**Treadmill gait trainer with driven leg braces**

**Who and why**
- Rehabilitation clinics retrain walking after stroke or spinal injury. Therapists now move the legs by hand and tire within minutes.
- The machine guides both legs over a treadmill and carries part of the body weight.

**Patients and use**
- Up to 135 kg and 2.0 m tall; hip to knee 370–450 mm; pelvis width 320–460 mm
- Leg length and hip width set without tools
- Hip moves 25° back to 50° forward; knee 0–75°
- 3 km/h with driven legs; 8 km/h without
- Lifts 150 kg; relieves up to 70 kg steadily while the body rises and falls 50 mm
- Many patients arrive in a wheelchair, which staff push onto the belt
- Patient sees a screen; therapists sit alongside, with controls in reach

**Fits into**
- Floor space 3.6 × 1.9 m in use, 2.4 m wide during transfer; ceiling 2.8 m; mass up to 1,200 kg
- Walking area at least 600 × 1,200 mm, at most 220 mm above the floor
- One 230 V, 16 A socket; 3,000 W
- The clinic's harness: four webbing loops, and a hip belt with 25 mm straps

**Safety**
- IEC 60601-1
- One stop control halts everything
- Without power, legs can be moved by hand and a hanging patient lowered without tools
- Handrails carry 1,000 N anywhere
- Indoors, wiped daily with disinfectant

**Business**
- 100 a year; works cost at most €70,000
- Maker: a sheet-metal and machining shop. No forming tool above €8,000; two fitters build each machine

---

**What a heavy, passive leg asks for**

A leg is about 16% of body weight: 22 kg for a 135 kg patient, centred 0.4 m below the hip. At 30° it needs 22 × 9.81 × 0.4 × 0.5 = 43 N m, and the brace adds about 10. A lower leg of 8 kg, centred 0.3 m below the knee, needs 24 N m when level.

At 3 km/h a stride lasts about 1.3 s. The knee bends 60° and straightens in half of that, so it peaks near 290°/s. The hip needs about 100°/s.

**Getting a wheelchair in**

A column on each side would take floor width and a therapist's place. I use one column, on the patient's right, turned 45° toward the belt. A gate wraps round it and carries the leg braces behind the patient. It swings 100°, taking the braces clear of the ramp.

A spring plunger catches the gate by itself. A cone-pointed screw far from the hinge removes the play, and a safety switch sees its point. Freeing the gate takes 12 turns of that screw, which is slow.

**Letting the pelvis rise and fall**

A vertical slide with a counterweight would add moving mass and friction. Two equal 400 mm links on ball bearings keep the pelvis frame level instead. At 20° below level, the braces' 420 N put 420 × 0.4 × cos 20° = 158 N m on the links. The gas spring acts there on a 96 mm arm with about 1,600 N, giving 154 N m. It also parks the braces at the top.

**One screw drive, five times**

A geared motor on the joint axis would stick out sideways: the hip motor alone is 108 mm long, and the covers are only 84 mm across over their flats. I lay each motor along the brace. A 2:1 toothed belt turns a ball nut, and a 12 × 4 mm screw pushes a 65 mm lever. A trapezoidal screw would cost less, but could lock the leg when power fails.

- Hip: 0.42 N m × 2 × 2π / 0.004 m × 0.87 = 1,150 N. On a mean arm of 63 mm that is 72 N m.
- Knee: 0.19 N m gives 520 N, or 31 N m on 60 mm.
- The arm shrinks to about 46 mm at both ends of travel. Steady torque there is 52 and 24 N m, so holding a heavy leg far forward needs peak current.
- Peaks are rated at 280 and 160 N m. On its mean arm the hip's is 4.4 kN in the screw, inside the 5 kN force sensor's range; at the ends of travel that force gives only about 200 N m.

The same drive with the knee's motor corrects the weight support. Five sets a machine make 500 a year, which helps the cost.

**Side load on the joints**

The leg lies 114 mm inboard of its brace. If the hip's whole peak went through the thigh cuff, 222 mm below the hip, it would push with 1,260 N and tilt the joint with 144 N m. Over 20 mm between bearing rows that is 7.2 kN. Ball bearings 6002 would fit, but carry only 2.85 kN at rest. The screw's force, less the cuff's push, adds about 1.6 kN a row. Two tapered roller bearings 30202, back to back, carry 14 kN each.

The same push bends the 14 mm cuff rod on a 141 mm arm, to about 670 MPa. Annealed stainless would yield, so the rod is 420 steel hardened to 42 HRC. Flats stop it turning in its clamp.

Milled 6061 bars slide in broached sleeves, with index holes every 10 mm. A left- and right-hand spindle sets both hips together.

**Carrying weight that moves**

A counterweight adds inertia at every step. A motor alone would have to hold the full load all session. Two springs of 2 N/mm pull down a moving pulley, which halves their force at the harness. Stretching them 400 mm gives 1,600 N, or 800 N of relief.

A 50 mm body movement shifts the pulley 25 mm and changes the spring force by 100 N in all. The force drive has 510 N steady to correct that.

A bought winch lifts. At 150 kg it needs 1,472 N × 0.03 m = 44 N m, against 60 rated. Stop sleeves then hold the moving pulley. The winch's brake closes without current; a red handle on the column releases it onto a centrifugal lowering brake.

The rope hangs 857 mm from the column's axis, inside the base's feet. The resulting 1,260 N m stresses the column by about 5 MPa. Its 6.35 mm wall is therefore generous, but takes the door screws' threads directly, and the mass limit allows it.

**A low belt**

Beams under the belt would put it at 50 + 120 + 86 = 256 mm. I place the 80 × 120 mm beams beside it, which brings the surface to 190 mm. Waxed phenolic on plywood gives about 0.15 × 1,350 = 200 N of friction, or 450 W at 8 km/h. The 1.5 kW motor leaves room for foot impacts. Its ribbed belt, drawn to 430 N a strand, must pass 26 N m / 0.05 m = 520 N.

**Handrails**

With 1,000 N at its tip, the 35 × 4 mm rail sees about 210 MPa where it leaves its arm. S235 leaves little reserve, so it is S355.

**Making a hundred a year**

Column, gate, jib and base are mainly laser-cut, folded, rolled or sawn steel, then welded. Holes that must line up are reamed after welding. The hip arm is milled from plate, so that its bearing seat and actuator pin share one set-up.

Injection moulds for eight leg covers would break the tool limit. I vacuum-form them from 3 mm ABS, with 3° of draft and 20 mm edge radii. The few odd nylon housings are sintered without tools.

**Power, stop and cables**

A 3,000 VA medical transformer isolates everything. The stop button and gate switch feed a two-channel relay that drops the 48 V drive supply and the belt inverter's torque.

Leg harnesses run through the gate's upper arm. Each knee's cables cross the hip in a free 350 mm loop, because both the hip and the thigh length move there. In the legs, each force sensor's lead swings in a 105 mm bow near the joint.

**Assembly and service**

Belts, deck and rollers are joined on the bench and lowered into the base as one. The column is bolted on. The weight support, 216 mm wide, slides in through its 224 mm mouth. Winch, jib, covers, gate, pelvis frame with legs, rails, screens and the padded spreader bar for the harness follow. Two doors open the column; two screws free the ramp.

**Check against the brief**

- *Patient fit:* lengths and widths met, with 350–470 mm thighs and 290–510 mm between the hip covers. The thigh cuff takes girths up to 510 mm, so the heaviest patients need a larger one, still to be designed. Some 2 m patients have thighs over 470 mm and can use only belt and hoist.
- *Height of 2 m:* met for walking. The spreader bar rises only 65 mm above such a patient's head, so little lift is left; whether it takes the feet off the belt in the clinic's harness is to be worked out.
- *Joint travel:* met; hip −30 to 60°, knee 0 to 90°.
- *3 km/h with legs:* to be tested. The knee reaches 294°/s at its longest arm, a thin margin.
- *8 km/h:* to be tested. The motor gives it at about 1,420 rpm, but the safety switch lets the belt run only with the gate shut, so the patient walks close in front of the parked braces. A stop cuts the drives, so straps to the gate must hold the braces swung back, away from the patient; their room beside the gate is to be worked out.
- *150 kg lift:* to be tested under proof load; the winch's torque suffices.
- *70 kg relief:* met in force. Steadiness is to be tested; below 7 kg the springs can go slack and the force drive works alone.
- *Tool-free settings:* met. The width knob presses on the rod that the carriage slides on, so wear there is to be watched.
- *Wheelchair:* to be tested, and still steep. A ramp of 1,020 mm would climb 1 in 4, on which a loaded chair can tip back. This one takes the floor length that is left: it is 1,420 mm long and climbs about 1 in 6. Pushing 155 kg of patient and chair up it takes about 250 N, so heavy patients need two people. Whether clinics can spare them is still to be asked of the buyer. The side covers hide the roller's ends from 350 mm outward, which lets the ramp's neck be 694 mm wide.
- *Space:* met; 3,590 × 1,765 mm with the console out, about 2,285 mm wide over the cables with the gate open, 2,523 mm high. Swung straight away from the belt, the console would make it about 2,015 mm wide. A stop welded to the column's lug therefore holds the console's arm at 20° outward, and the width to about 1,885 mm.
- *Mass:* met, at about 1,025 kg.
- *Walking area:* met; the belt has 700 × 1,375 mm over its deck, at 190 mm, and keeps 600 mm of width where the seats overhang it by 50 mm a side. Seats hung wholly inboard of their plates would overhang it by 135 mm and leave 600 mm over only 1,045 mm of deck. A shelf welded to each seat's angle therefore carries the pad 85 mm further out.
- *Supply:* 230 V met. Nameplates add up to 3,315 W, but at 3 km/h the belt needs only about 170 W, which leaves about 2,000 W; to be tested.
- *Harness:* met by four karabiners and 28 mm belt slots.
- *Screen, seats, controls:* screen and two seats met. Controls are missed on the left: the console swings within reach of the right-hand seat only. A second pendant and stop button must go on the left handrail; the way of their cables, under the belt and up a post that telescopes, is to be worked out.
- *Handrails:* not met yet; the rail itself holds by calculation, but its post doesn't. Sideways at the tip, 1,000 N × 0.97 m = 970 N m turns the inner tube, and only the knob's M10 stud resists. Across the 50 mm tube that is 19 kN a side, or about 330 MPa of shear in the thread, more than a common stud carries. A stronger lock against turning must be designed; after that, the joints await proof load.
- *Stop, unpowered legs, lowering, IEC 60601-1:* to be tested.
- *Cleaning:* paint, ABS and stainless should wipe clean, to be tested; the fabric cuffs are weak here. Bare bands would soak up sweat, so the face that lies on the leg is coated with polyurethane and can be wiped; the loop face behind it can't. The bands are glued to their shells, and must be made to come off for washing.
- *Cost, tool limit and two-fitter build:* not costed. The shared drive, bought winch, formed covers and bench-built groups serve them.

**No controls on the left, and braces too near**

The model that follows still lacks the left-hand controls, the straps that hold the parked braces back, the larger thigh cuff, the removable cuff bands and the stronger lock in the handrail posts. All of them hold up its release.

design.py (build123d, millimetres) builds the pieces and their assembly, and ends with product, the parts list, where each made piece names the folder of its shop programs. Its other words: bodies: what moves as one, the first standing still; joins: how the copies of a body hold; joints: a tree, each at 0 in the pose drawn; stops: copies that meet at the end of a range; loops: pins that close a linkage; couples: gears, screws, belts and cables; springs: their two ends; cables: drawn only; order: each copy with the way it comes from, and how far; show: about six seconds of the product at work; carries: the load of its use; yearly: how many are made in a year; spec: the ratings, loads, sizes and flows of such a product; drives: what moves each axis; tools: tool points with their payload. Part 1 of 6:

FILE: design.py
"""Treadmill gait trainer with two driven leg orthoses, a swing gate and a dynamic body weight support.

X is the walking direction, Y points to the patient's left, Z is up; the origin lies on the floor under the rear end of the belt.
"""
import functools
import math
from contextlib import contextmanager

from build123d import *


# ---------------------------------------------------------------- sizes
# stock sheet and plate
T2, T2_5, T3, T5, T6, T8, T10, T13, T25 = 1.9, 2.66, 3.04, 4.76, 6.35, 7.94, 9.53, 12.7, 25.4

# treadmill
BELT_TOP, BELT_HALF, BELT_T = 190, 350, 3
ROLLER_D, ROLLER_HALF, ROLLER_X, CROWN, CROWN_L = 80, 355, (-5, 1500), 1, 150
ROLLER_Z = BELT_TOP - BELT_T - ROLLER_D / 2
BEAM_IN, BEAM_OUT, BEAM_Z0, BEAM_Z1, BEAM_X0, BEAM_X1 = 400, 480, 50, 170, -60, 2120
BEAM_Y = (BEAM_IN + BEAM_OUT) / 2
CROSS_X, CROSS_H = (-5, 480, 960, 1400, 2070), 40
FOOT_X = (30, 560, 2070)
DECK_X0, DECK_X1, DECK_HALF, DECK_T, FACING_T, DECK_SCREW_X, DECK_SCREW_Y = 60, 1435, 392, 24, 1, (150, 750, 1350), 378
LEDGE_X0, LEDGE_X1, LEDGE_TOP, DAMPER_T = 100, 1400, 152, 10
BLOCK_T, BLOCK_WALL, AXLE_R, TAKE_UP = 19, 18, 10, (10, 0)  # roller blocks; only the rear axle has room to be drawn out
SIDE_OUT, SIDE_TOP, SIDE_X0, SIDE_X1 = 500, 205, -72, 1465
PAD_X, PAD_Y = (-15, 720, 1445), 450
HOOD_TOP, HOOD_X0, HOOD_SLOPE_X, HOOD_X1, HOOD_R = 300, 1430, 1550, 2170, 70
PEDESTAL_X = (1640, 1965)
CUSHION_AT, SPEAKER_AT = [(1820, -230), (1635, 375)], (2108, 415)
CUSHION_SECTION = [(0, 0), (280, 0), (280, 42), (215, 62), (95, 55), (0, 30)]
SOCKET_X, SOCKET_Z = (1925, 2010), 240
TRAY_X0, TRAY_X1 = 1450, 2020
TRAY_TOP = BEAM_Z0 + 14 + T8
MOTOR_AT, MOTOR_FACE, MOTOR_FEET = (1682, TRAY_TOP + 90), 290, [(dx, y) for dx in (-76, 76) for y in (110, 210)]
MOTOR_HALF, MOTOR_SLIDE, DRAW_X, DRAW_Y, DRAW_H, DRAW_LUG_T = 93, 7, 1790, 160, 14, 15  # the screw that draws the motor out along its slots
DRIVE_Y, ROLLER_PULLEY_D, MOTOR_PULLEY_D, RIBS, RIB_PITCH = 367, 100, 36, 9, 2.34  # ribbed belt PJ, ISO 9982
TRAY_UNITS = {"transformer": (1880, -220, 230), "inverter": (1640, -200, 190), "filter": (1930, 60, 110), "terminals": (1830, 60, 80)}
EARTH_AT, HOOD_EARTH, WELD_BOSS_H = (1990, 60), (2060, 60), 8
RAMP_X0, RAMP_KNEE, RAMP_HALF, RAMP_NECK, RAMP_TOP, MAT_T = -1420, -250, 395, 347, 194.5, 3
RAMP_RIB_Y, BEARER_X, BEARER_Z, RAMP_BOLT_Z = (-240, 0, 240), (-170, -70), 125, 139
SEAT_PLACES = [(1, 1215, 60), (-1, 1320, 0)]  # side, middle, raised by
SEAT_Y, SEAT_W, SEAT_TOP, SEAT_BOLT_Z, SEAT_BOLT_X = 505, 185, 312, 227, 45
SEAT_SHELF = (-185, 77)  # from the seat plate's inner face; the pads, 20 larger all round, leave 600 between them
SEAT_RAIL_SCREWS = [(dx, z) for dx in (-32, 32) for z in (24, 41)]

POST_D, POST_L, INNER_D, INNER_WALL, INNER_L, POST_FOOT_H, POST_HEAD_H = 76, 542, 50, 6, 640, 30, 30
SPIGOT_D, SPIGOT_L, POST_SCREW_Z = 69.4, 100, 13
POST_PIN_Z, POST_HOLES, RAIL_HOLE, SCREEN_HOLE = POST_L + 14, [214 + 40 * k for k in range(9)], 3, 8  # the holes from the inner tube's top
HEAD_D, HEAD_H, ARM_W, ARM_H, ARM_END = 64, 80, 50, 70, 420
RAIL_D, RAIL_WALL, RAIL_BEND_X, RAIL_TIP, RAIL_BEND, RAIL_LEAN = 35, 4, 790, 330, 60, 45
KNOB_TURN = 45  # keeps the inner tubes' holes out of the plane in which the rails bend them
HEAD_FLAT, PLUG_L, PLUG_PIN, PLUG_SCREW = 20, 50, 8, -15
ARM_WALL, PLUG_PLAY = 3, 0.5  # the plug goes into the coated tube as it comes from stock
SCREEN_ARM_TURN, SCREEN_W, SCREEN_H, SCREEN_AT, SCREEN_PLUG = -94, 750, 430, (330, 252), 205
CONSOLE_L, CONSOLE_HALF, CONSOLE_TRAY, CONSOLE_PEAK, CONSOLE_SCREWS = 300, 185, 100, 300, [(40, 85), (250, 85)]
CONSOLE_LUG, CONSOLE_LUG_X, CONSOLE_Z, CONSOLE_ARM_L, CONSOLE_ARM_TURN, CONSOLE_TURN = 40, 55, 1000, 200, -5, -27
CONSOLE_STOP_TURN = -126  # in the column's frame; the arm meets the stop when it points 20 degrees outward
STOP_X, STOP_HALF, STOP_UNDER = 700, 25, 30

# column, in its own frame: x toward the patient
COLUMN_AT, COLUMN_TURN = (62, -705), 45
COLUMN_R, COLUMN_FACE, COLUMN_MOUTH, COLUMN_TOP = 160, 100, 112, 2380
SPINE_BACK = -105
SPINE = SPINE_BACK + T13
DOORS, DOOR_HALF, DOOR_SCREW_Y = {"lower": (210, 995), "upper": (1000, COLUMN_TOP - 20)}, 142, 126
COLUMN_BOLT_X, BEAM_BUSH_D = (90, 190, 290), 22
AIR_HOLES = [(-30, -85), (-30, 85)]  # air for the electronics comes in at the foot, and leaves over the doors and along the rope
JIB_HALF, JIB_X0, JIB_X1, JIB_END, JIB_TOP = 130, 440, 650, 130, 2520
JIB_BOLTS = [(x, y) for x in (-80, -20, 50) for y in (-85, 85)]
JIB_FLOOR = COLUMN_TOP + T10

# weight support
ROPE_D, ROPE_X, SHEAVE_R, SHEAVE_W, FORK_GAP, CLEVIS_GAP, COLLAR_H = 8, 550, 45, 28, 32, 12, 14
SHEAVE_RIM, KEEPER_GAP, KEEPER_ANGLES, DOWEL_D = SHEAVE_R + 6, 2, (0, 65, 115, 180), 8  # no gap round a rim is wider than a quarter of the rope
HOIST_X, GUIDE_Y, GUIDE_D, SPRING_AT, EYE_REACH = -10, 86, 20, [(36, 55), (-36, -55)], 26
SHELF_Z = {"lower": 900, "middle": 1483, "upper": 1960}  # upper face of the lower two, underside of the third
SHELF_BOLT_Y, SHELF_BOLT_DROP = {"lower": 60, "middle": 18, "upper": 60}, 48
PRELOAD_Z, PRELOAD_LOW, PRELOAD_TRAVEL, SPRING_D, SPRING_WIRE = 1250, 955, 400, 58, 6
PULLEY_Z, PULLEY_TRAVEL, CLEVIS_H, CHEEK_H = 1805, 70, 26, SHEAVE_RIM + KEEPER_GAP
ROPE_Z = JIB_FLOOR + CHEEK_H + SHEAVE_R
WINCH_Z, WINCH_BOLTS, DRUM_R, DRUM_HALF, GEARBOX_Y = 2165, [(y, dz) for y in (-60, 20) for dz in (-58, 58)], 30, 38, 74
WINCH_BASE_T, SPARE_TURNS, DRUM_SWITCH_Z = 8, 2, 88  # the turns that stay on the drum, and the height over its axis of the switch that watches them
PRELOAD_SENSOR_D, PRELOAD_SENSOR_FACE, PRELOAD_SENSOR_TAIL = 18, 6, 34  # over and under the lower shelf's face
RELEASE_AT, RELEASE_THREAD, RELEASE_PULL = (-60, 1650), 16, 20  # on the upper door
RACK_Z0, RACK_Z1, RACK_SCREWS = 215, 695, [(y, 455) for y in (-85, 85)] + [(0, 680), (-5, 230)]
RACK_UNITS = {"computer": (55, 575, 190), "amplifiers": (-55, 575, 190), "48 V": (-58, 335, 180), "24 V": (32, 335, 130), "relay": (82, 335, 110)}  # y, z, height
RACK_FRONT, RACK_TOP, FLANGE_T = SPINE + T6 + 130, 670, 2.5
RACK_EARTH, DOOR_EARTH = (0, 440), (-90, 420)
SPREADER_Z, SPREADER_HALF, SLING_Y, HOIST_RANGE = 1765, 275, 215, (-520, 700)  # the bar clears a patient of 2,000; without the harness, which the patient wears

# gate and parallelogram
GATE_R, GATE_ARM_W, GATE_ARM_H, GATE_ARM_Z = 200, 30, 80, (648, 1148)
GATE_ARC, GATE_TAIL, KNUCKLE_D, KNUCKLE_FLAT, GATE_OPEN = (196, 255), 60, 56, 24, 100
LATCH_R, LATCH_THREAD, LATCH_BUSH_D, GATE_STOP_R, GATE_STOP_D = 50, 16, 22, 55, 20
LOCK_ALONG, LOCK_Z, LOCK_EAR_T, LOCK_GAP, LOCK_DOG, LOCK_TURNS, KEEPER_HALF, LOCK_SENSOR = 100, 775, 25, 2, (9, 18), (12, 16), 17.5, 15  # the locking screw, far from the hinge; the turns that free the gate, and the screw
HARNESS_PORTS, ARM_PORTS, HARNESS_PORT_Z = (246, 236), (250, 240), 810  # angles about the column
BACK_X0, BACK_X1, BACK_Z0, BACK_Z1, BACK_IN = -415, -216, 585, 1420, 60
BACK_OUT = BACK_IN + T8
UPPER_PIVOT, LOWER_PIVOT, SPRING_PIVOT, TIE_AT, CLIP_AT = (-372, 1364), (-212, 942), (-384, 942), (-388, 615), (-272, 1369)
LINK_L, LINK_HALF, LINK_EDGE, LINK_ANGLE, LINK_LOW = 400, 22, 22, 80, -38
SPRING_LUG, GAS_Y, STUD_SUNK = (100, -35), 41, 6
HANDLE_AT, CAP_SCREW_Z = [(-330, 1130), (-330, 1250)], (1300, 1390)

# pelvis frame, about the middle of the hip axis
HIP_X, HIP_Z, HIP_Y, WIDTH_TRAVEL = 195, 1568, 245, 55
CROSS_ROD_X, CROSS_ROD_Z, SPINDLE_Z, CARRIAGE_HALF, CARRIAGE_FRONT = -335, (-73, 92), 132, 22, -315
END_IN = HIP_Y + WIDTH_TRAVEL + CARRIAGE_HALF + 2
END_OUT = END_IN + T13
PLATE_X, PLATE_Z0, PLATE_Z1, PLATE_SCREW_Z = -367, -25, 170, (5, 50)
PLATE_BACK = PLATE_X - T10
UPRIGHT_T, UPRIGHT_Z0, UPRIGHT_Z1, UPRIGHT_SIDE_Z, UPRIGHT_FRONT_Z = 35, -25, 500, (30, 110, 190), (70, 150)
HOLDER_IN, PAD_ROD_Z, CUSHION_Z = LINK_HALF + 1, 420, 0
STEM_D, STEM_L, STEM_FLOOR, PAD_CATCH_Z, PAD_ROD_D, PAD_ROD_L, PAD_ROD_OUT, PAD_TRAVEL, PAD_T = 36, 140, 23, 128, 16, 122, 7, 80, 40  # the pads' faces come to 105 behind the hips
CAN_Y, CAN_Z, CAN_D, CAN_L, CAN_SCREW_R, BOARD_D, BOARD_SCREW_R = 130, 22, 84, 125, 50, 72, 30
CAN_PORT, CAN_BOSS, HARNESS_D, LEG_CABLE_D, BOARD_TOP, BOARD_PLUG_X, POWER_PLUG_X, POWER_PLUG_Y = 70, 44, 13, 5.5, 7.6, 22, 15, (16, 23.5)
PLUG_XS, PLUG_Y, PLUG_Z, LINE_PLUG_L = (-287, -273), 7, -185, 44  # the plugs of hip and knee hang under the hip's cover
HOOD_SCREWS = [(y, 140) for y in (70, 300)]

# legs: a joint's frame has z along the upper brace and x toward its actuator
HIP_POSE, KNEE_POSE = -6, 5
HIP_RANGE, KNEE_RANGE = (-30, 60), (0, 90)
THIGH, THIGH_RANGE, SHANK_SET, INDEX_PITCH, INDEX_HOLES, INDEX_DEPTH = 350, (350, 470), 0, 10, 13, 2.5
ARM_TILT = 8
LEVER, LEVER_START, TAIL = 65, 45, (48, 268)
SLEEVE, OUTER_SLEEVE, BAR, SLEEVE_BORE = 32, 34, 25.9, 26  # bars milled and sleeves broached; the hard anodising takes half of the play
SLEEVE_Z0, SLEEVE_Z1, THIGH_CATCH_Z, CATCH_PAD = 32, 242, 222, 10
SHANK_Z0, SHANK_Z1, SHANK_CATCH_Z = -218, -40, -198
BAR_L, BAR_INNER, BAR_OUTER, FORK_DEPTH, FORK_FOOT = 214, 38, 72, 78, 104
HUB_R, HUB_SCREW_Z, AXLE_D, JOINT_BEARING = 24, (42, 55), 15, "30202"
ARM_BOLT_Z, ARM_DOWEL_Z, ARM_FOOT_Z = (50, 14, -22), (32, -4), (-33, 62)  # where the hip arm meets its carriage
SENSOR_GAP, POT_SCREW_X = 12, 15
P_CLIP_W, P_CLIP_TAB, P_CLIP_WALL, P_CLIPS = 10, 1.6, 1.2, {"lead": (3, 10), "loop": (2 * LEG_CABLE_D, 12)}  # bore, and its distance from the screw
LEAD_TURN, LEAD_BOW = 85, {"hip": (8, 35, 26), "knee": (10, 34, 29)}  # the angle from the motor at which a force sensor's lead leaves it, and the foot of its bow
NOSE_WAY, NOSE_L, NOSE_R, NOSE_SCREW = 70, 26, 5, 21  # the sloping face of the hip arm that carries the clip of the knee's cables
LOOP_BOW = [(64, 12, 17, 5), (160, 10, 61, 3), (214, 7, 14, -92), (160, 2, THIGH - 40, -155)]  # x, y, z and heading of their loop: at the hip cover's window, twice on its crown, and before the grommet
COVER_HALF, COVER_WALL, COVER_EDGE, COVER_DRAFT, COVER_SHEET, BOSS_H = 42, 2, 20, 3, 3, 7
COVER_SCREWS, BOSS_FOOT, RECESS = [(0, 82), (6, 176)], SLEEVE / 2 + T6, 5  # at the thigh, on a pad and on the ear
SEAM, TIE_Z, TIE_Y = 0.4, (22, 228), 10  # the seam, and the screws across it
THIGH_CUFF_Z, SHANK_CUFF_Z, CUFF_Y, CUFF_H = 128, -150, 114, 60
CUFF_R = {"thigh": 71, "calf": 64, "ankle": 52}  # for girths of 450, 405 and 330 as drawn; the straps take 60 more or less, and a cuff slides off its rod for another size
CUFF_ROD_D, CUFF_ROD_FLATS, CLAMP_AXIS, CLAMP_L, CLAMP_H, LEVER_STUD = 14, 12, 11, 30, 28, 20
LIFTER_TIP, LIFTER_KNOB, LIFTER_Y, STRAP_L, STRAP_TAIL, WEB_T = (152, -68), (78, -94), 32, 190, 220, 1.5  # drawn for the shortest shank; the buckles give 140 to 350
LIFTER_D, LIFTER_L = 14, OUTER_SLEEVE / 2 + CUFF_Y + LIFTER_Y + 12

# actuator, about its tail pin; the screw points to -z and the motor lies toward +x
SCREW_LEAD, EYE_NECK, CELL_L = 4, 18, 22
NUT_Z, PLATE_Z, MOTOR_PLATE_T, BELT_Z, SET_SCREW_Z = -131, -153.5, 8, -172, -164
MOTOR_X, TUBE_PCD, MOTOR_PCD, MOTOR_SIZE = 50.4, 43, 32, {"knee": (40, 71), "hip": (50, 108)}
TEETH, TOOTH_PITCH = {"nut": 32, "motor": 16}, 3
EYE_W, EYE_THREAD, EYE_BORE, FLAT, BUFFER_T = 11.6, 9, 16, 0.5, 5
TUBE_D, TUBE_BORE, TUBE_END, SHIM_T, BELT_TAKE_UP = 26, 17, -28, 0.5, 0.8
BOW_AT, BOW_TURN = (59, 75, -145), 35  # the crown of the sensor lead's bow in the weight support, and the angle at which it leaves the sensor

SEAT_GRIP = 0.02  # a bearing's seat is N7
X, Y, Z = Vector(1, 0, 0), Vector(0, 1, 0), Vector(0, 0, 1)
PITCH = {3: 0.5, 4: 0.7, 5: 0.8, 6: 1, 8: 1.25, 10: 1.5, 12: 1.75, 16: 2}
CLEAR = {3: 3.4, 4: 4.5, 5: 5.5, 6: 6.6, 8: 9, 10: 11, 12: 13.5, 16: 17.5}
STEEL, STAINLESS, SHAFT, GROUND_SHAFT = "mild steel S235", "stainless steel 304", "steel C45", "hardened shaft steel"
ALU, ALU_SHEET = "aluminium 6061-T6", "aluminium 5052-H32"
WHITE, BLACK, ORANGE, GREY = "#eeece4 paint", "#141416 paint", "#e4530f paint", "#9c9c9a paint"
SILVER, ZINC, CHROME, BLACK_PLASTIC = "aluminium", "zinc steel", "chrome", "#141416 plastic"
CUT = Mode.SUBTRACT


# ---------------------------------------------------------------- sketches and features
def polar(r, angle, centre=(0, 0)):
    return centre[0] + r * math.cos(math.radians(angle)), centre[1] + r * math.sin(math.radians(angle))


def ring(r, count, start=45):
    return [polar(r, start + k * 360 / count) for k in range(count)]


def aim(at, way, x_dir=None):
    """The place whose z points along way."""
    return Plane(origin=at, z_dir=way, x_dir=x_dir).location


def rounded_path(points, radii, closed):
    """Lines through the points, with an arc of the given radius at each corner."""
    runs = []
    for k, (corner, r) in enumerate(zip(points, radii)):
        if not r or not closed and k in (0, len(points) - 1):
            runs.append([corner])
            continue
        back, on = (points[k - 1] - corner).normalized(), (points[(k + 1) % len(points)] - corner).normalized()
        half = math.radians(back.get_angle(on)) / 2
        runs.append([corner + back * (r / math.tan(half)), corner + (back + on).normalized() * (r / math.sin(half) - r), corner + on * (r / math.tan(half))])
    return joined(runs, closed)


def joined(runs, closed=True):
    edges = []
    for k, run in enumerate(runs):
        if len(run) == 3:
            edges.append(Edge.make_three_point_arc(*run))
        following = runs[(k + 1) % len(runs)][0]
        if (closed or k < len(runs) - 1) and (following - run[-1]).length > 1e-4:
            edges.append(Edge.make_line(run[-1], following))
    return Wire(edges)


def shifted(corners, by, closed):
    """The corners moved to the left of their line, each with the way that it turns."""
    points, out = [Vector(*c[:2]) for c in corners], []
    for k, p in enumerate(points):
        ways = [p - points[k - 1], points[(k + 1) % len(points)] - p]
        if not closed and k in (0, len(points) - 1):
            ways = [ways[k == 0]] * 2
        a, b = (Z.cross(w.normalized()) for w in ways)
        out.append((p + (a + b) * (by / (1 + a.dot(b))), 1 if a.cross(b).Z > 0 else -1))
    return out


def outline(corners, inset=0):
    """A face from corners (a, b) or (a, b, radius), listed anticlockwise."""
    moved = shifted(corners, inset, True)
    radii = [max(c[2] - turn * inset, 0) if len(c) > 2 else 0 for c, (_, turn) in zip(corners, moved)]
    return Face(rounded_path([p for p, _ in moved], radii, True))


def oblong(a0, a1, b0, b1, r=0):
    return outline([(a0, b0, r), (a1, b0, r), (a1, b1, r), (a0, b1, r)])


def strip(corners, t):
    """The section of a folded sheet: corners run along one face, the metal lies to their left, and a corner's third number is its inside radius."""
    near, far = shifted(corners, 0, False), shifted(corners, t, False)
    radii = [[c[2] + t * (turn == side) if len(c) > 2 else 0 for c, (_, turn) in zip(corners, near)] for side in (1, -1)]
    return Face(rounded_path([p for p, _ in near + far[::-1]], radii[0] + radii[1][::-1], True))


def tangents(circles):
    """The way, from each circle's centre, to where a taut line leaves it for the next."""
    return [math.degrees(math.atan2(q[1] - p[1], q[0] - p[0]) - math.acos((p[2] - q[2]) / math.dist(p[:2], q[:2]))) for p, q in zip(circles, circles[1:])]


def wrap(circle, start, end):
    a, b, r = circle
    turn = (end - start) % 360 - 360 * (r < 0)
    return [Vector(*polar(r, start + turn * f, (a, b))) for f in ((0, 0.5, 1) if r else (0,))]


def lobes(circles, grow=0):
    """A face whose edge is drawn taut round circles (a, b, radius), listed anticlockwise; a negative radius is a hollow."""
    circles = [(a, b, r + grow) for a, b, r in circles]
    normals = tangents(circles + circles[:1])
    return Face(joined([wrap(circle, normals[k - 1], normals[k]) for k, circle in enumerate(circles)]))


def webbing(start, bars, end, t):
    """The section of an open strap that runs from start to end over bars (a, b, radius); it turns left round a positive radius."""
    middle = [(*start, 0), *((a, b, r + math.copysign(t / 2, r)) for a, b, r in bars), (*end, 0)]
    normals, faces = tangents(middle), []
    for off in (t / 2, -t / 2):
        arcs = [wrap((a, b, r + off), *normals[k:k + 2]) for k, (a, b, r) in enumerate(middle[1:-1])]
        faces.append([[Vector(*polar(off, normals[0], start))], *arcs, [Vector(*polar(off, normals[-1], end))]])
    return Face(joined(faces[0] + [run[::-1] for run in faces[1][::-1]]))


def band(circles, t):
    return (lobes(circles, t) - lobes(circles)).face()


def slot(at, length, width):
    """Along a; length is between the centres of its ends."""
    return lobes([(at[0] + way * length / 2, at[1], width / 2) for way in (-1, 1)])


def hollow(w, h, wall, r):
    """The section of a box tube."""
    return (oblong(-w / 2, w / 2, -h / 2, h / 2, r) - oblong(wall - w / 2, w / 2 - wall, wall - h / 2, h / 2 - wall, max(r - wall, 0))).face()


def prism(face, axis, start, end, mode=Mode.ADD):
    """Extrudes a sketch between two values of x (sketch in y, z), y (sketch in x, z) or z."""
    start, end = sorted((start, end))
    plane, way = {"x": (Plane.YZ.offset(start), X), "y": (Plane.XZ.offset(-start), Y), "z": (Plane.XY.offset(start), Z)}[axis]
    return extrude(face.moved(plane.location), end - start, dir=way, mode=mode)


def block(x0, x1, y0, y1, z0, z1, mode=Mode.ADD):
    with Locations(((x0 + x1) / 2, (y0 + y1) / 2, (z0 + z1) / 2)):
        Box(abs(x1 - x0), abs(y1 - y0), abs(z1 - z0), mode=mode)


def rod(points, way, d, length, mode=Mode.ADD):
    with Locations([aim(p, way) for p in points]):
        Cylinder(d / 2, length, align=(Align.CENTER, Align.CENTER, Align.MIN), mode=mode)


def holes(points, way, d, depth):
    rod(points, way, d, depth, CUT)


def turned(profile, place=Location(), mode=Mode.ADD):
    """Revolves a profile of (diameter, z) or (diameter, z, radius) about the z of place."""
    half = Face(rounded_path([Vector(p[0] / 2, 0, p[1]) for p in profile], [p[2] if len(p) > 2 else 0 for p in profile], True))
    revolve(half.moved(place), Axis(place), mode=mode)


def tapped(points, way, d, depth):
    """Blind threads: plain at the major diameter, with the tap drill three pitches deeper."""
    core, drilled = d - PITCH[d], depth + 3 * PITCH[d]
    for p in points:
        turned([(0, 0), (d, 0), (d, depth), (core, depth), (core, drilled), (0, drilled + 0.3 * core)], aim(p, way), CUT)


def dowel_holes(points, way, d, depth=11):
    for p in points:
        turned([(0, 0), (d, 0), (d, depth), (0, depth + 0.3 * d)], aim(p, way), CUT)


def seats(points, way, d, depth):
    """Bores with a lead-in of 0.5."""
    for p in points:
        turned([(0, 0), (d + 1, 0), (d, 0.5), (d, depth), (0, depth)], aim(p, way), CUT)


def line_bores(points, d, half):
    """Bores along y from face to face, with a lead-in at both ends."""
    for p in on_y(points, 0):
        turned([(0, -half), (d + 1, -half), (d, 0.5 - half), (d, half - 0.5), (d + 1, half), (0, half)], aim(p, Y), CUT)


def hexagon(across, z0, z1, mode=Mode.ADD):
    prism(outline(ring(across / math.sqrt(3), 6, 0)), "z", z0, z1, mode)


def bent(points, r, d, wall=0):
    """Round tube or rod, bent at the points."""
    path = rounded_path([Vector(p) for p in points], [r] * len(points), False)
    start = Plane(origin=points[0], z_dir=Vector(points[1]) - Vector(points[0]))
    sweep(Face(Wire.make_circle(d / 2, start), [Wire.make_circle(d / 2 - wall, start)] if wall else []), path)


def wire_loop(corners, d, plane):
    """A closed ring of wire round a sketch's edge."""
    path = outline(corners).outer_wire().moved(plane.location)
    sweep(Face(Wire.make_circle(d / 2, Plane(origin=path @ 0, z_dir=path % 0))), path)


def on_y(points, y):
    return [(a, y, b) for a, b in points]


def on_x(points, x):
    return [(x, a, b) for a, b in points]


def on_z(points, z):
    return [(a, b, z) for a, b in points]


# ---------------------------------------------------------------- the list of pieces
PIECES = {}


def listed(name, entry):
    def keep(function):
        PIECES[name] = entry
        function = functools.cache(function)
        function.piece = name
        return function
    return keep


def made(name, material, finish, **more):
    return listed(name, {"folder": name.lower().replace(" ", "_"), "material": material, "finish": finish, **more})


def bought(name, sold_as, finish, grams, material="steel", **more):
    return listed(name, {"bought": sold_as, "finish": finish, "material": material, "grams": grams, **more})


def thread(male, d, start, end, pitch=None):
    return {"male": male, "d": d, "pitch": pitch or PITCH[d], "from": list(start), "to": list(end)}


# ---------------------------------------------------------------- standard parts
SCREW_KINDS = {"Cap": "ISO4762", "Button": "ISO7380", "Flat": "ISO10642", "Set": "ISO4026"}
CAP_HEAD = {3: 5.5, 4: 7, 5: 8.5, 6: 10, 8: 13, 10: 16, 12: 18, 16: 24}
KEY = {3: 2.5, 4: 3, 5: 4, 6: 5, 8: 6, 10: 8, 12: 10, 16: 14}
NUT_SIZES = {8: (13, 6.8, 2.4), 12: (18, 10.8, 3.6)}  # across flats, height, nylon ring
BEARINGS = {"71805": (25, 28.8, 37, 7), "30202": (15, 24, 35, 11.75), "6002": (15, 20.4, 32, 9), "6301": (12, 20, 37, 12), "6204": (20, 28.6, 47, 14)}  # bore, inner ring, outside, width
NAMED_BEARINGS = {"71805": ("angular contact ball bearing 71805, 25 x 37 x 7", 14, 8), "30202": ("tapered roller bearing 30202, 15 x 35 x 11.75, C0 14 kN, with Nilos ring", 34, 20),
                  "6301": ("ball bearing 6301-2RS, 12 x 37 x 12, C0 4.2 kN", 45, 15)}  # and the grams of the outer and the inner part


@functools.cache
def make_screw(kind, d, length):
    tip = min(0.12 * d, 0.6)
    head = {"Cap": [(d, 0), (CAP_HEAD.get(d, 0), 0), (CAP_HEAD.get(d, 0), 0.9 * d), (0.9 * CAP_HEAD.get(d, 0), d)],
            "Button": [(d, 0), (1.75 * d, 0), (1.75 * d, 0.08 * d), (1.45 * d, 0.33 * d), (0.8 * d, 0.55 * d)],
            "Flat": [(d, -0.62 * d), (2.24 * d, 0)], "Set": [(d, 0)]}[kind]
    with BuildPart() as part:
        turned([(0, -length), (d - 2 * tip, -length), (d, tip - length), *head, (0, head[-1][1])])
        hexagon(KEY[d] if kind == "Cap" else d * (0.5 if kind == "Set" else 0.62), head[-1][1] - d * (0.55 if kind == "Cap" else 0.35), head[-1][1], CUT)
    return part.part


@functools.cache
def make_nut(d, lock):
    across, height, ring_ = NUT_SIZES[d]
    with BuildPart() as part:
        hexagon(across, 0, height)
        if lock:
            turned([(d, height), (0.94 * across, height), (0.8 * across, height + ring_), (d, height + ring_)])
        holes([(0, 0, 0)], Z, d, height)
    return part.part


@functools.cache
def make_bearing_ring(number, outer):
    bore, middle, outside, width = BEARINGS[number]
    return sleeve(outside, middle, width) if outer else sleeve(middle, bore, width)


def sleeve(outside, bore, length, edge=0):
    with BuildPart() as part:
        rim = [(outside - 2 * edge, 0), (outside, edge), (outside, length - edge), (outside - 2 * edge, length)] if edge else [(outside, 0), (outside, length)]
        turned([(bore, 0), *rim, (bore, length)])
    return part.part


@listed("Washer M6", {"bought": "ISO7089 M6"})
def make_washer():
    return sleeve(12, 6.4, 1.6)


@listed("Washer M8", {"bought": "ISO7089 M8"})
def make_large_washer():
    return sleeve(16, 8.4, 1.6)


def dowel(length):
    with BuildPart() as part:
        turned([(0, 0), (0.8 * DOWEL_D, 0), (DOWEL_D, 0.8), (DOWEL_D, length - 0.8), (0.8 * DOWEL_D, length), (0, length)])
    return part.part


@listed("Arm dowel", {"bought": "ISO2338 8x20"})
def make_arm_dowel():
    return dowel(20)


@listed("Rope keeper", {"bought": "ISO2338 8x45"})
def make_rope_keeper():
    return dowel(45)


@bought("Earth washer", "toothed lock washer DIN 6797 A 5.3", ZINC, 0.3)
def make_earth_washer():
    return sleeve(10, 5.3, 0.6)


def grommet(hole, bore, wall):
    """Its groove takes the wall from z = 0 down."""
    with BuildPart() as part:
        turned([(bore, -wall - 2), (hole, -wall - 2), (hole + 2, -wall), (hole, -wall), (hole, 0), (hole + 7, 0), (hole + 7, 2.5, 1.5), (bore, 2.5)])
    return part.part


@bought("Hood grommet", "rubber grommet for a hole of 36", "black rubber", 6, "rubber EPDM")
def make_hood_grommet():
    return grommet(36, 33, T2_5)


@bought("Column grommet", "rubber grommet for a hole of 22", "black rubber", 4, "rubber EPDM")
def make_column_grommet():
    return grommet(22, 17, T6)


@bought("Console grommet", "rubber grommet for a hole of 14", "black rubber", 2, "rubber EPDM")
def make_console_grommet():
    return grommet(14, 8, T2)


@bought("Can grommet", "rubber cord grip for a hole of 18", "black rubber", 3, "rubber EPDM")
def make_can_grommet():
    return grommet(18, HARNESS_D, 8)


@bought("Beam grommet", "rubber grommet for a hole of 25", "black rubber", 3, "rubber EPDM")
def make_beam_grommet():
    return grommet(25, 22, 10)


@bought("Clamp lever", "adjustable clamping lever M6 x 20", BLACK_PLASTIC, 30, "zinc", threads=[thread(True, 6, (0, 0, 0), (0, 0, -LEVER_STUD))])
def make_clamp_lever():
    with BuildPart() as part:
        turned([(0, -LEVER_STUD), (5, -LEVER_STUD), (6, 0.5 - LEVER_STUD), (6, 0), (11, 0), (14, 6), (14, 21, 3), (0, 21)])
        prism(lobes([(2, 14, 5), (42, 24, 4)]), "y", -4, 4)
    return part.part


def star_grip():
    turned([(0, 0), (20, 0), (22, 22), (0, 22)])
    prism(lobes([(*polar(*((24, k * 45) if k % 2 == 0 else (29, k * 45))), 8 if k % 2 == 0 else -12) for k in range(8)]), "z", 18, 32)


@bought("Star knob", "star knob 63 with stud M10 x 75", BLACK_PLASTIC, 95, "PA6", threads=[thread(True, 10, (0, 0, -55), (0, 0, -75))])
def make_star_knob():
    with BuildPart() as part:
        turned([(0, -75), (9, -75), (10, -74.5), (10, 0), (0, 0)])
        star_grip()
    return part.part


def guide_bush(head):
    """Flanged bush for the 20 rods and the gate's pin; the flange lies above z = 0."""
    with BuildPart() as part:
        turned([(GUIDE_D + 0.1, -17), (24, -17), (25.04, -16), (25.04, 0), (31, 0), (31, head), (GUIDE_D + 1.1, head), (GUIDE_D + 0.1, head - 0.5)])
    return part.part


@made("Guide bush", "phosphor bronze", "bronze")
def make_guide_bush():
    return guide_bush(2)


@made("Long guide bush", "phosphor bronze", "bronze")
def make_long_guide_bush():
    """Lengthens the hip carriage's guide, so that the spindle can't cock it"""
    return guide_bush(50)


def guide_rod(length):
    with BuildPart() as part:
        rod([(0, 0, 0)], Z, GUIDE_D, length)
        tapped([(0, 0, 0)], Z, 8, 20)
        tapped([(0, 0, length)], -Z, 8, 20)
    return part.part


# ---------------------------------------------------------------- actuator: four in the legs, one in the weight support
SCREW_SET = "rolled ball screw 12 x 4 with driven nut, machined ends and pinned stop collar"
NEEDLE_BEARING = "drawn cup needle bearing HK1210 with inner ring IR 8x12x12"
KNEE_MOTOR = "brushed DC motor 150 W, 40 x 71, 0.19 N m, 10,000 rpm at 48 V, with 500-line encoder"
HIP_MOTOR = "brushed DC motor 200 W, 50 x 108, 0.42 N m, 5,000 rpm at 48 V, with 500-line encoder"
MOTOR_THREADS = [thread(False, 3, (x, y, 0), (x, y, 8)) for x, y in ring(MOTOR_PCD / 2, 4)]
PULLEY_D = {name: teeth * TOOTH_PITCH / math.pi - 0.76 for name, teeth in TEETH.items()}  # 3MGT, over the tips


def guide_tube_blank():
    with BuildPart() as part:
        turned([(0, TUBE_D / 2), (12, TUBE_D / 2), (TUBE_D, 6), (TUBE_D, -116), (49, -128), (49, PLATE_Z + 0.5), (48, PLATE_Z), (38, PLATE_Z), (37 - SEAT_GRIP, PLATE_Z + 0.5),
                (37 - SEAT_GRIP, NUT_Z), (33, NUT_Z), (33, NUT_Z + 2), (TUBE_BORE, NUT_Z + 2), (TUBE_BORE, TUBE_END), (0, TUBE_END + 0.3 * TUBE_BORE)])
    return part.part


def eye_flats(reach):
    for side in (1, -1):
        block(-reach, reach, side * EYE_W / 2, side * reach, -reach, reach, CUT)
    holes([(0, -EYE_W / 2, 0)], Y, EYE_BORE - SEAT_GRIP, EYE_W)


@made("Guide tube", ALU, SILVER)
def make_guide_tube():
    """In one with its tail eye, which keeps the motor in the plane of the leg."""
    with BuildPart() as part:
        add(guide_tube_blank())
        eye_flats(TUBE_D / 2 + 1)
        tapped(on_z(ring(TUBE_PCD / 2, 4), PLATE_Z), Z, 3, 8)
    return part.part


@made("Motor plate", ALU, SILVER)
def make_motor_plate():
    """Holds the nut's front bearing by its outer ring; the motor slides in slots to tension the belt."""
    with BuildPart() as part:
        prism(lobes([(0, 0, 25.5), (MOTOR_X, 0, 22)]), "z", -MOTOR_PLATE_T, 0)
        seats([(0, 0, 0)], -Z, 37, 1.5 + SHIM_T)
        holes([(0, 0, 0)], -Z, 33, MOTOR_PLATE_T)
        holes(on_z(ring(TUBE_PCD / 2, 4), 0), -Z, CLEAR[3], MOTOR_PLATE_T)
        for (x, y), width in [((0, 0), 16.1)] + [(p, CLEAR[3]) for p in ring(MOTOR_PCD / 2, 4)]:
            prism(slot((MOTOR_X + x, y), 2 * BELT_TAKE_UP, width), "z", -MOTOR_PLATE_T, 0, CUT)
    return part.part


@bought("Preload shim", "laminated shim ring 33 x 37, leaves of 0.025", "brass", 1, "brass")
def make_preload_shim():
    """Peeled until the plate, screwed down, preloads the nut's bearings by 0.02."""
    return sleeve(36.8, 33, SHIM_T)


@bought("Ball nut", SCREW_SET, "steel", 105)
def make_ball_nut():
    with BuildPart() as part:
        turned([(12.1, 0), (25.01, 0), (25.01, -7), (28, -7), (28, -17), (25.01, -17), (25.01, -24), (20, -24), (20, -46), (12.1, -46)])
        block(-10, 10, 10 - FLAT, 10, -46, -28, CUT)
    return part.part


@bought("Ball screw", SCREW_SET, "steel", 130, threads=[thread(True, 8, (0, 0, 0), (0, 0, -9))])
def make_ball_screw():
    """Its collar meets the nut 1 past full flexion, and keeps the screw in."""
    with BuildPart() as part:
        turned([(0, -9), (8, -9), (8, 0), (12, 0), (12, 144), (16, 144), (16, 149), (14, 150), (0, 150)])
    return part.part


@bought("Force sensor", "in-line strain gauge force sensor 5 kN, M8", "stainless steel", 40, threads=[thread(False, 8, (0, 0, 0), (0, 0, 10)), thread(False, 8, (0, 0, CELL_L), (0, 0, CELL_L - 10))])
def make_force_sensor():
    with BuildPart() as part:
        turned([(0, 10), (8, 10), (8, 0), (15, 0), (20, 4), (20, CELL_L - 4), (15, CELL_L), (8, CELL_L), (8, CELL_L - 10), (0, CELL_L - 10)])
    return part.part


def eye_blank():
    with BuildPart() as part:
        tip = -EYE_NECK - EYE_THREAD
        turned([(0, tip), (7, tip), (8, tip + 0.5), (8, -EYE_NECK - 2), (6.2, -EYE_NECK - 2), (6.2, -EYE_NECK), (11, -EYE_NECK), (11, -11.5), (24, -5), (24, 5), (10, 12), (0, 12)])
    return part.part


@made("Drive eye", SHAFT, ZINC, threads=[thread(True, 8, (0, 0, -EYE_NECK - 2), (0, 0, -EYE_NECK - EYE_THREAD))])
def make_drive_eye():
    """Tightened on the sensor with threadlocker, its shoulder faced to time the sensor's lead, then lined up by turning the screw in its nut; it can't roll on its pin, so it takes the screw's torque."""
    with BuildPart() as part:
        add(eye_blank())
        eye_flats(13)
    return part.part


@bought("Needle cup", NEEDLE_BEARING, "steel", 5)
def make_needle_cup():
    return sleeve(EYE_BORE, 12, 10)


@bought("Needle ring", NEEDLE_BEARING, "steel", 6)
def make_needle_ring():
    return sleeve(12, 8, 12)


@bought("Stop buffer", "rubber buffer ring 20 x 11.5 x 5", "black rubber", 1, "rubber NR")
def make_stop_buffer():
    """Meets the nut where the knee is straight or the hip at its rearmost."""
    return sleeve(20, 11.5, BUFFER_T)


def dc_motor(d, length):
    with BuildPart() as part:
        turned([(6, -2), (16, -2), (16, 0), (d - 1, 0), (d, 0.5), (d, length), (30, length), (30, length + 17), (28, length + 18), (0, length + 18), (0, length - 5), (6, length - 5),
                (6, length - 11), (d - 15, length - 11), (d - 15, 11), (6, 11)])
        holes(on_z(ring(MOTOR_PCD / 2, 4), 0), Z, 3, 8)
    return part.part


def dc_motor_rotor(d, length):
    with BuildPart() as part:
        turned([(0, -23.5), (5, -23.5), (6, -23), (6, 12), (d - 16, 12), (d - 16, length - 12), (6, length - 12), (6, length - 5), (0, length - 5)])
        block(-3, 3, 3 - FLAT, 3, -23.5, -5, CUT)
    return part.part


@bought("Knee motor", KNEE_MOTOR, "blackened steel", 380, threads=MOTOR_THREADS)
def make_knee_motor():
    return dc_motor(*MOTOR_SIZE["knee"])


@bought("Knee rotor", KNEE_MOTOR, "steel", 120)
def make_knee_rotor():
    return dc_motor_rotor(*MOTOR_SIZE["knee"])


@bought("Hip motor", HIP_MOTOR, "blackened steel", 780, threads=MOTOR_THREADS)
def make_hip_motor():
    return dc_motor(*MOTOR_SIZE["hip"])


@bought("Hip rotor", HIP_MOTOR, "steel", 340)
def make_hip_rotor():
    return dc_motor_rotor(*MOTOR_SIZE["hip"])


def timing_pulley(which, bore, hub):
    """About the middle of the belt; the hub, with its set screw, lies toward +z. The motor's pulley keeps the belt between two flanges."""
    d = PULLEY_D[which]
    with BuildPart() as part:
        turned([(bore, -5), (d, -5), (d, 5), (d + 4, 5), (d + 4, 5.8), (hub, 5.8), (hub, 10.4), (bore, 10.4)])
        holes(on_z(ring(d / 2 - 0.3, TEETH[which], 0), -5), Z, 1.8, 10)
        holes([(0, 0, SET_SCREW_Z - BELT_Z)], Y, 3, hub)
        if which == "motor":
            turned([(bore, -5), (d + 4, -5), (d + 4, -5.8), (bore, -5.8)])
    return part.part


@bought("Nut pulley", "timing pulley 3MGT, 32 teeth, bore 20", SILVER, 14, "aluminium", threads=[thread(False, 3, (0, 14, 8), (0, 10, 8))])
def make_nut_pulley():
    return timing_pulley("nut", 20, 28)


@bought("Motor pulley", "timing pulley 3MGT, 16 teeth, bore 6", SILVER, 7, "aluminium", threads=[thread(False, 3, (0, 7, 8), (0, 3, 8))])
def make_motor_pulley():
    return timing_pulley("motor", 6, 14)


@bought("Timing belt", "timing belt GT3 174-3MGT-9", "black rubber", 5, "rubber")
def make_timing_belt():
    with BuildPart() as part:
        prism(band([(0, 0, PULLEY_D["nut"] / 2), (MOTOR_X, 0, PULLEY_D["motor"] / 2)], 1.2), "z", -4.5, 4.5)
    return part.part


@made("Tail spacer", STAINLESS, "stainless steel")
def make_tail_spacer():
    return sleeve(16, 8.2, (SLEEVE - 12) / 2, 0.3)


@made("Lever spacer", STAINLESS, "stainless steel")
def make_lever_spacer():
    return sleeve(16, 8.2, (OUTER_SLEEVE - 12) / 2, 0.3)


# ---------------------------------------------------------------- hip and knee joints
POT = "conductive plastic potentiometer 10 k, flange mount"
INDEX_PLUNGER = "indexing plunger M10 x 1, pin 5"
KNEE_PIN = polar(LEVER, 90 - LEVER_START)  # on the shank
HIP_PIN = polar(LEVER, 180 - ARM_TILT + LEVER_START - HIP_RANGE[0])  # on the thigh
HIP_FRAME = Rot(0, ARM_TILT - 90, 0) * Rot(0, 0, 180)
BEARING_D, BEARING_W = BEARINGS[JOINT_BEARING][2:]
NOSE = Rot(0, 90 - NOSE_WAY, 0) * Pos(NOSE_SCREW, 0, HUB_R)  # at the clip's screw; x runs down the slope


def on_arm(x, z):
    """A point of the hip's frame, as the carriage sees it."""
    point = (HIP_FRAME * Pos(x, 0, z)).position
    return point.X, point.Z

HIP_TAIL, HIP_COVER_SCREWS = on_arm(*TAIL), [on_arm(*p) for p in COVER_SCREWS]
CLEVIS_SLOT = oblong(HIP_TAIL[0] - 22, HIP_TAIL[0] + 24, -6.05, 6.05, 5.5)
CLEVIS_ROOF = HIP_TAIL[1] + 15.5
FORK_SLOT = oblong(-OUTER_SLEEVE / 2, OUTER_SLEEVE / 2, -FORK_DEPTH, 36, 8.5)


@made("Joint hub", ALU, SILVER)
def make_joint_hub():
    """Holds the two bearings of a knee; its tang plugs into the sleeve."""
    tang, top = SLEEVE_BORE / 2 - 0.02, 62
    with BuildPart() as part:
        prism(lobes([(0, 0, HUB_R), (tang + 10, 31, -10), (tang, top, 0), (-tang, top, 0), (-tang - 10, 31, -10)]), "y", -SLEEVE / 2, SLEEVE / 2)
        for side in (1, -1):
            block(-HUB_R, HUB_R, side * tang, side * SLEEVE, SLEEVE_Z0, top, CUT)
        line_bores([(0, 0)], BEARING_D - SEAT_GRIP, SLEEVE / 2)
        holes([(0, -tang, z) for z in HUB_SCREW_Z], Y, 5, 2 * tang)
    return part.part


def bearing_sleeve(number, half):
    """Pressed into the middle of a bore; the outer rings of the two bearings stop on it."""
    outside, width = BEARINGS[number][2:]
    return sleeve(outside + SEAT_GRIP, outside - 5, 2 * (half - width), 0.5)


@made("Hub sleeve", ALU, "aluminium")
def make_hub_sleeve():
    return bearing_sleeve(JOINT_BEARING, SLEEVE / 2)


def nut_pad(outside, d, length):
    """A tapped disc that is welded to a thin wall."""
    with BuildPart() as part:
        rod([(0, 0, 0)], Z, outside, length)
        holes([(0, 0, 0)], Z, d, length)
    return part.part


@made("Screw pad", ALU, SILVER)
def make_screw_pad():
    return nut_pad(16, 4, T6)


@made("Catch pad", ALU, SILVER)
def make_catch_pad():
    return nut_pad(18, 10, CATCH_PAD)


@made("Thigh sleeve", ALU, SILVER)
def make_thigh_sleeve():
    with BuildPart() as part:
        prism(hollow(SLEEVE, SLEEVE, (SLEEVE - SLEEVE_BORE) / 2, 2), "z", SLEEVE_Z0, SLEEVE_Z1)
        holes([(0, -SLEEVE / 2, z) for z in HUB_SCREW_Z], Y, CLEAR[5], SLEEVE)
        holes([(0, -SLEEVE / 2, THIGH_CATCH_Z)], Y, 5.2, SLEEVE)
    return part.part


@made("Hip arm", ALU, SILVER)
def make_hip_arm():
    """One piece from the hip's bearings to the foot on the carriage, with the clevis for the actuator's tail, and a nose for the clip of the knee's cables."""
    half, (low, high), (tail_x, tail_z) = SLEEVE / 2, ARM_FOOT_Z, HIP_TAIL
    tip = polar(NOSE_L, NOSE_WAY - 90, polar(HUB_R - NOSE_R, NOSE_WAY))
    with BuildPart() as part:
        prism(lobes([(0, 0, HUB_R), (*on_arm(-half - 20, 30), -20), (*on_arm(-half - 20, 290), -20), (CARRIAGE_FRONT, high, 0), (CARRIAGE_FRONT, low, 0), (tail_x - 22, low + 3, 3),
                     (tail_x, tail_z, 12.5), (*on_arm(half + 10, TAIL[1] - 24), -10), (*on_arm(half + 20, 30), -20), (0, 0, HUB_R), (*tip, NOSE_R)]), "y", -half, half)
        prism(CLEVIS_SLOT, "z", low, CLEVIS_ROOF, CUT)
        line_bores([(0, 0)], BEARING_D - SEAT_GRIP, half)
        holes(on_y([HIP_TAIL], -half), Y, 8, SLEEVE)
        holes(on_y([on_arm(0, z) for z in HUB_SCREW_Z], -half), Y, 5, SLEEVE)
        for side in (1, -1):
            tapped(on_y(HIP_COVER_SCREWS, side * half), Y * -side, 4, 10)
        tapped([(CARRIAGE_FRONT, 0, z) for z in ARM_BOLT_Z if z > CLEVIS_ROOF], X, 8, 15)
        holes([(CARRIAGE_FRONT, 0, z) for z in ARM_BOLT_Z if z < CLEVIS_ROOF], X, 8, tail_x - CARRIAGE_FRONT)  # tapped through, into the clevis
        dowel_holes([(CARRIAGE_FRONT, 0, z) for z in ARM_DOWEL_Z], X, DOWEL_D + 0.02)
        tapped([NOSE.position], -Plane(NOSE).z_dir, 5, 13)
    return part.part


@made("Tail ear", ALU, SILVER)
def make_tail_ear():
    with BuildPart() as part:
        prism(lobes([(-6, 160, 5), (14, 160, 5), (30, 200, 20), (*TAIL, 12), (6, 218, -12), (-6, 194, 5)]), "y", 0, T6)
        holes(on_y([TAIL], 0), Y, 8, T6)
        holes(on_y(COVER_SCREWS[1:], 0), Y, 4, T6)
    return part.part


@made("Knee lever", ALU, SILVER)
def make_knee_lever():
    with BuildPart() as part:
        prism(lobes([(0, 0, 22), (-8, -76, 5), (8, -76, 5), (45, -12, -25), (*KNEE_PIN, 12)]), "y", 0, T6)
        holes([(0, 0, 0)], Y, AXLE_D, T6)
        holes(on_y([KNEE_PIN], 0), Y, 8, T6)
    return part.part


@made("Joint axle", SHAFT, ZINC)
def make_joint_axle():
    """The head lies above z = 0 and takes the potentiometer's shaft."""
    end = 0.5 - OUTER_SLEEVE - 2 * T6
    with BuildPart() as part:
        turned([(0, 4), (19, 4), (20, 3.5), (20, 0), (AXLE_D - 0.02, 0), (AXLE_D - 0.02, end + 0.5), (AXLE_D - 1, end), (0, end)])
        turned([(0, 4), (6.03, 4), (6.03, -5), (0, -6.8)], mode=CUT)
        tapped([(0, 0, end)], Z, 8, 16)
    return part.part


@made("Axle sleeve", STAINLESS, "stainless steel")
def make_axle_sleeve():
    """Lies between the inner rings of the back-to-back pair; faced to give them a light preload."""
    return sleeve(20, AXLE_D + 0.5, SLEEVE - 2 * BEARING_W)


@made("Joint shim", STAINLESS, "stainless steel")
def make_joint_shim():
    return sleeve(20, AXLE_D + 0.5, (OUTER_SLEEVE - SLEEVE) / 2)


@made("Sensor spacer", STAINLESS, "stainless steel")
def make_sensor_spacer():
    return sleeve(9, CLEAR[5], SENSOR_GAP, 0.3)


@made("Sensor plate", STAINLESS, "stainless steel")
def make_sensor_plate():
    with BuildPart() as part:
        prism(lobes([(-POT_SCREW_X, 0, 5), (0, -5, 6), (POT_SCREW_X, 0, 5), (0, HUB_SCREW_Z[1], 7)]), "y", 0, T3)
        holes([(0, 0, 0)], Y, 9, T3)
        holes([(0, 0, z) for z in HUB_SCREW_Z], Y, CLEAR[5], T3)
        holes([(side * POT_SCREW_X, 0, 0) for side in (1, -1)], Y, 3, T3)
    return part.part


@bought("Potentiometer", POT, BLACK_PLASTIC, 14, "PA6")
def make_potentiometer():
    with BuildPart() as part:
        prism(lobes([(-POT_SCREW_X, 0, 4), (0, 0.01, 11), (POT_SCREW_X, 0, 4), (0, -0.01, 11)][::-1]), "z", 0, 3)
        rod([(0, 0, 0)], Z, 21, 10)
        holes([(0, 0, 0)], Z, 6, 6)
        holes([(side * POT_SCREW_X, 0, 0) for side in (1, -1)], Z, CLEAR[3], 3)
    return part.part


@bought("Potentiometer shaft", POT, "steel", 3)
def make_potentiometer_shaft():
    with BuildPart() as part:
        rod([(0, 0, -8.5)], Z, 6, 14.5)
    return part.part


def p_clip(bore, reach):
    """Its tab lies on z = 0; the loop hangs beside the spacer, and the cable runs along x."""
    r = bore / 2 + P_CLIP_WALL
    with BuildPart() as part:
        block(-P_CLIP_W / 2, P_CLIP_W / 2, -P_CLIP_W / 2, reach, 0, P_CLIP_TAB)
        rod([(-P_CLIP_W / 2, reach, P_CLIP_TAB - r)], X, 2 * r, P_CLIP_W)
        holes([(-P_CLIP_W / 2, reach, P_CLIP_TAB - r)], X, bore, P_CLIP_W)
        holes([(0, 0, 0)], Z, CLEAR[5], P_CLIP_TAB)
    return part.part


@bought("Lead clip", "cushioned stainless P-clip for 3 cable, screw M5", "stainless steel", 2)
def make_lead_clip():
    return p_clip(*P_CLIPS["lead"])


@bought("Loop clip", "cushioned stainless P-clip for 11 cable, screw M5", "stainless steel", 4)
def make_loop_clip():
    return p_clip(*P_CLIPS["loop"])


def index_groove(first, count):
    """The pulled catch stays in it, and its ends stop the bar."""
    return lobes([(0, first, 3), (0, first + (count - 1) * INDEX_PITCH, 3)])


def index_holes(first, count, width, sides=(1, -1)):
    for side in sides:
        prism(index_groove(first, count), "y", side * (width / 2 - INDEX_DEPTH), side * width / 2, CUT)
    holes([(0, -width / 2, first + k * INDEX_PITCH) for k in range(count)], Y, 5.1, width)


@made("Thigh bar", ALU, SILVER)
def make_thigh_bar():
    """About the hip's axis; in one with the fork that is the actuator's lever."""
    half, wide, end = BAR / 2, OUTER_SLEEVE / 2 + T6, -BAR_OUTER - BAR_L
    with BuildPart() as part:
        prism(lobes([(0, 0, 22), (*HIP_PIN, 12), (-half - 10, -FORK_FOOT, -10), (-half, end, 0), (half, end, 0), (half + 10, -FORK_FOOT, -10)]), "y", -wide, wide)
        for side in (1, -1):
            block(-BAR, BAR, side * half, side * wide, end, -FORK_FOOT, CUT)
        prism(FORK_SLOT, "x", -LEVER, LEVER, CUT)
        holes([(0, -wide, 0)], Y, AXLE_D, 2 * wide)
        holes(on_y([HIP_PIN], -wide), Y, 8, 2 * wide)
        index_holes(end + BAR_INNER, INDEX_HOLES, BAR)
    return part.part


@made("Shank bar", ALU, SILVER)
def make_shank_bar():
    with BuildPart() as part:
        block(-BAR / 2, BAR / 2, -BAR / 2, BAR / 2, 0, BAR_L)
        index_holes(BAR_INNER, INDEX_HOLES, BAR)
    return part.part


@made("Shank sleeve", ALU, SILVER)
def make_shank_sleeve():
    with BuildPart() as part:
        prism(hollow(OUTER_SLEEVE, OUTER_SLEEVE, (OUTER_SLEEVE - SLEEVE_BORE) / 2, 2), "z", SHANK_Z0, SHANK_Z1)
        holes([(0, -OUTER_SLEEVE / 2, SHANK_CATCH_Z)], Y, 5.2, OUTER_SLEEVE)
    return part.part


@bought("Catch body", INDEX_PLUNGER, "stainless steel", 12, threads=[thread(True, 10, (0, 0, 0), (0, 0, -CATCH_PAD), 1)])
def make_catch_body():
    with BuildPart() as part:
        rod([(0, 0, -CATCH_PAD)], Z, 10, CATCH_PAD)
        hexagon(12, 0, 5)
        holes([(0, 0, -CATCH_PAD)], Z, 5, CATCH_PAD + 5)
    return part.part


@bought("Catch pin", INDEX_PLUNGER, BLACK_PLASTIC, 10)
def make_catch_pin():
    with BuildPart() as part:
        turned([(0, -11 - CATCH_PAD), (4, -11 - CATCH_PAD), (5, -10.5 - CATCH_PAD), (5, 5), (11, 5), (11, 10), (23, 13), (23, 19, 3), (0, 19)])
    return part.part


# ---------------------------------------------------------------- leg covers; side is the way along y in which the half lies
THIGH_OUTLINE = [(-30, -70, 50), (112, -70, 85), (150, 130, 420), (118, 298, 66), (26, 298, 24), (22, 209, 14), (-30, 209, 21)]
HIP_OUTLINE = [(-312, -112, 55), (-106, -126, 34), (-58, -58, 25), (60, -58, 50), (60, 48, 48), (-110, 74, 500), (-312, 70, 34)]

# windows that are routed from the rim: outline and depth
CABLE_WAY, CABLE_HOLE = 47, 15
CABLE_AT = polar(THIGH_OUTLINE[3][2], CABLE_WAY, (63.4, 232))  # on the round of the upper front corner
CABLE_FRAME = aim(*(Vector(x, 0, z) for x, z in (CABLE_AT, polar(1, CABLE_WAY))), Y)
CABLE_WINDOW = [(*polar(across * CABLE_HOLE / 2, CABLE_WAY - 90, polar(along, CABLE_WAY, CABLE_AT)), 5) for along, across in ((-24, 1), (26, 1), (26, -1), (-24, -1))]
THIGH_WINDOWS = {"sleeve": ([(-18, 195, 5), (36, 195, 5), (36, 246, 5), (-18, 246, 5)], 24), "cable": (CABLE_WINDOW, CABLE_HOLE / 2),
                 "shank": ([(-42, -82, 5), (24, -82, 5), (24, 0, 5), (-10, 28, 5), (-42, 28, 5)], 25)}
HIP_WINDOWS = {"arm": ([(-324, -40, 5), (-284, -40, 5), (-284, 66, 5), (-324, 66, 5)], 18), "cable": ([(-293, -130, 5), (-267, -130, 5), (-267, -80, 5), (-293, -80, 5)], 13),
               "thigh": ([(-99, -105, 5), (72, -105, 5), (72, 24, 5), (0, 24, 5), (-66, -40, 5)], 35)}
RECESS_OUTLINE = [(-70, 50, 20), (22, 50, 30), (22, 250, 20), (-70, 250, 20)]
VENT_AT, VENT_D, VENT_W, VENT_Y = (58, 322), 63, 2, (4, 9, 14)  # saw cuts over the motor


def disc(x, z, r):
    return [(x, z - 0.5, r), (x, z + 0.5, r)]


# round swellings on the flat of a half: circles and height
SWELLINGS = {("thigh", True): [(disc(24, -10, 44), BOSS_H), ([(-4, THIGH_CUFF_Z, 22), (8, THIGH_CUFF_Z, 22)], 5), (disc(62, 122, 11), 1.5)],
             ("thigh", False): [([(72, 110, 22), (76, 190, 22)], 5)], ("hip", True): [(disc(0, -3, 46), BOSS_H)], ("hip", False): []}


def slab(face, side, start, end, edge):
    """A drafted extrusion whose far edge is rounded."""
    with BuildPart() as part:
        extrude(face.moved(Plane.XZ.offset(-side * start).location), end - start, dir=Y * side, taper=COVER_DRAFT)
        fillet(part.faces().sort_by(Axis.Y)[-(side > 0)].edges(), edge)
    return part.part


def cover_body(limb, outer, side, wall=0, past=0):
    """The solid form of a half, less wall all round, and drawn on past its rim."""
    corners, lean = THIGH_OUTLINE if limb == "thigh" else HIP_OUTLINE, math.tan(math.radians(COVER_DRAFT))
    with BuildPart() as part:
        add(slab(outline(corners, wall - past * lean), side, -past, COVER_HALF - wall, COVER_EDGE - wall))
        if limb == "thigh" and outer:  # the band along the brace lies lower
            floor = COVER_HALF - RECESS - wall
            add(slab(outline(RECESS_OUTLINE, -wall), -side, -floor - 14, -floor, RECESS + 4 + wall), mode=CUT)
        for circles, height in SWELLINGS[limb, outer]:
            add(slab(lobes(circles, -wall), side, COVER_HALF - 17, COVER_HALF + height - wall, height + 2 - wall))
    return part.part


def cover_half(limb, outer, side, windows, screws):
    add(cover_body(limb, outer, side, past=-SEAM / 2))
    add(cover_body(limb, outer, side, COVER_WALL), mode=CUT)
    for corners, depth in windows.values():
        prism(outline(corners), "y", 0, side * depth, CUT)
    holes(on_y(screws, side * COVER_HALF), Y * -side, CLEAR[4], RECESS + COVER_WALL)


def tie_place(k):
    """On the seam inside the front wall, with x pointing out."""
    start, end = (Vector(c[0], 0, c[1]) for c in THIGH_OUTLINE[k + 1:k + 3])
    out = Y.cross(end - start).normalized()
    return Plane(origin=start + (end - start) * ((TIE_Z[k] - start.Z) / (end.Z - start.Z)) - out * COVER_WALL, x_dir=out, z_dir=end - start).location


def tie_screw(side):
    """Where a tie's screw meets it; z points out."""
    return Rot(0, 0, side * COVER_DRAFT) * aim((0, side * TIE_Y, 0), X)
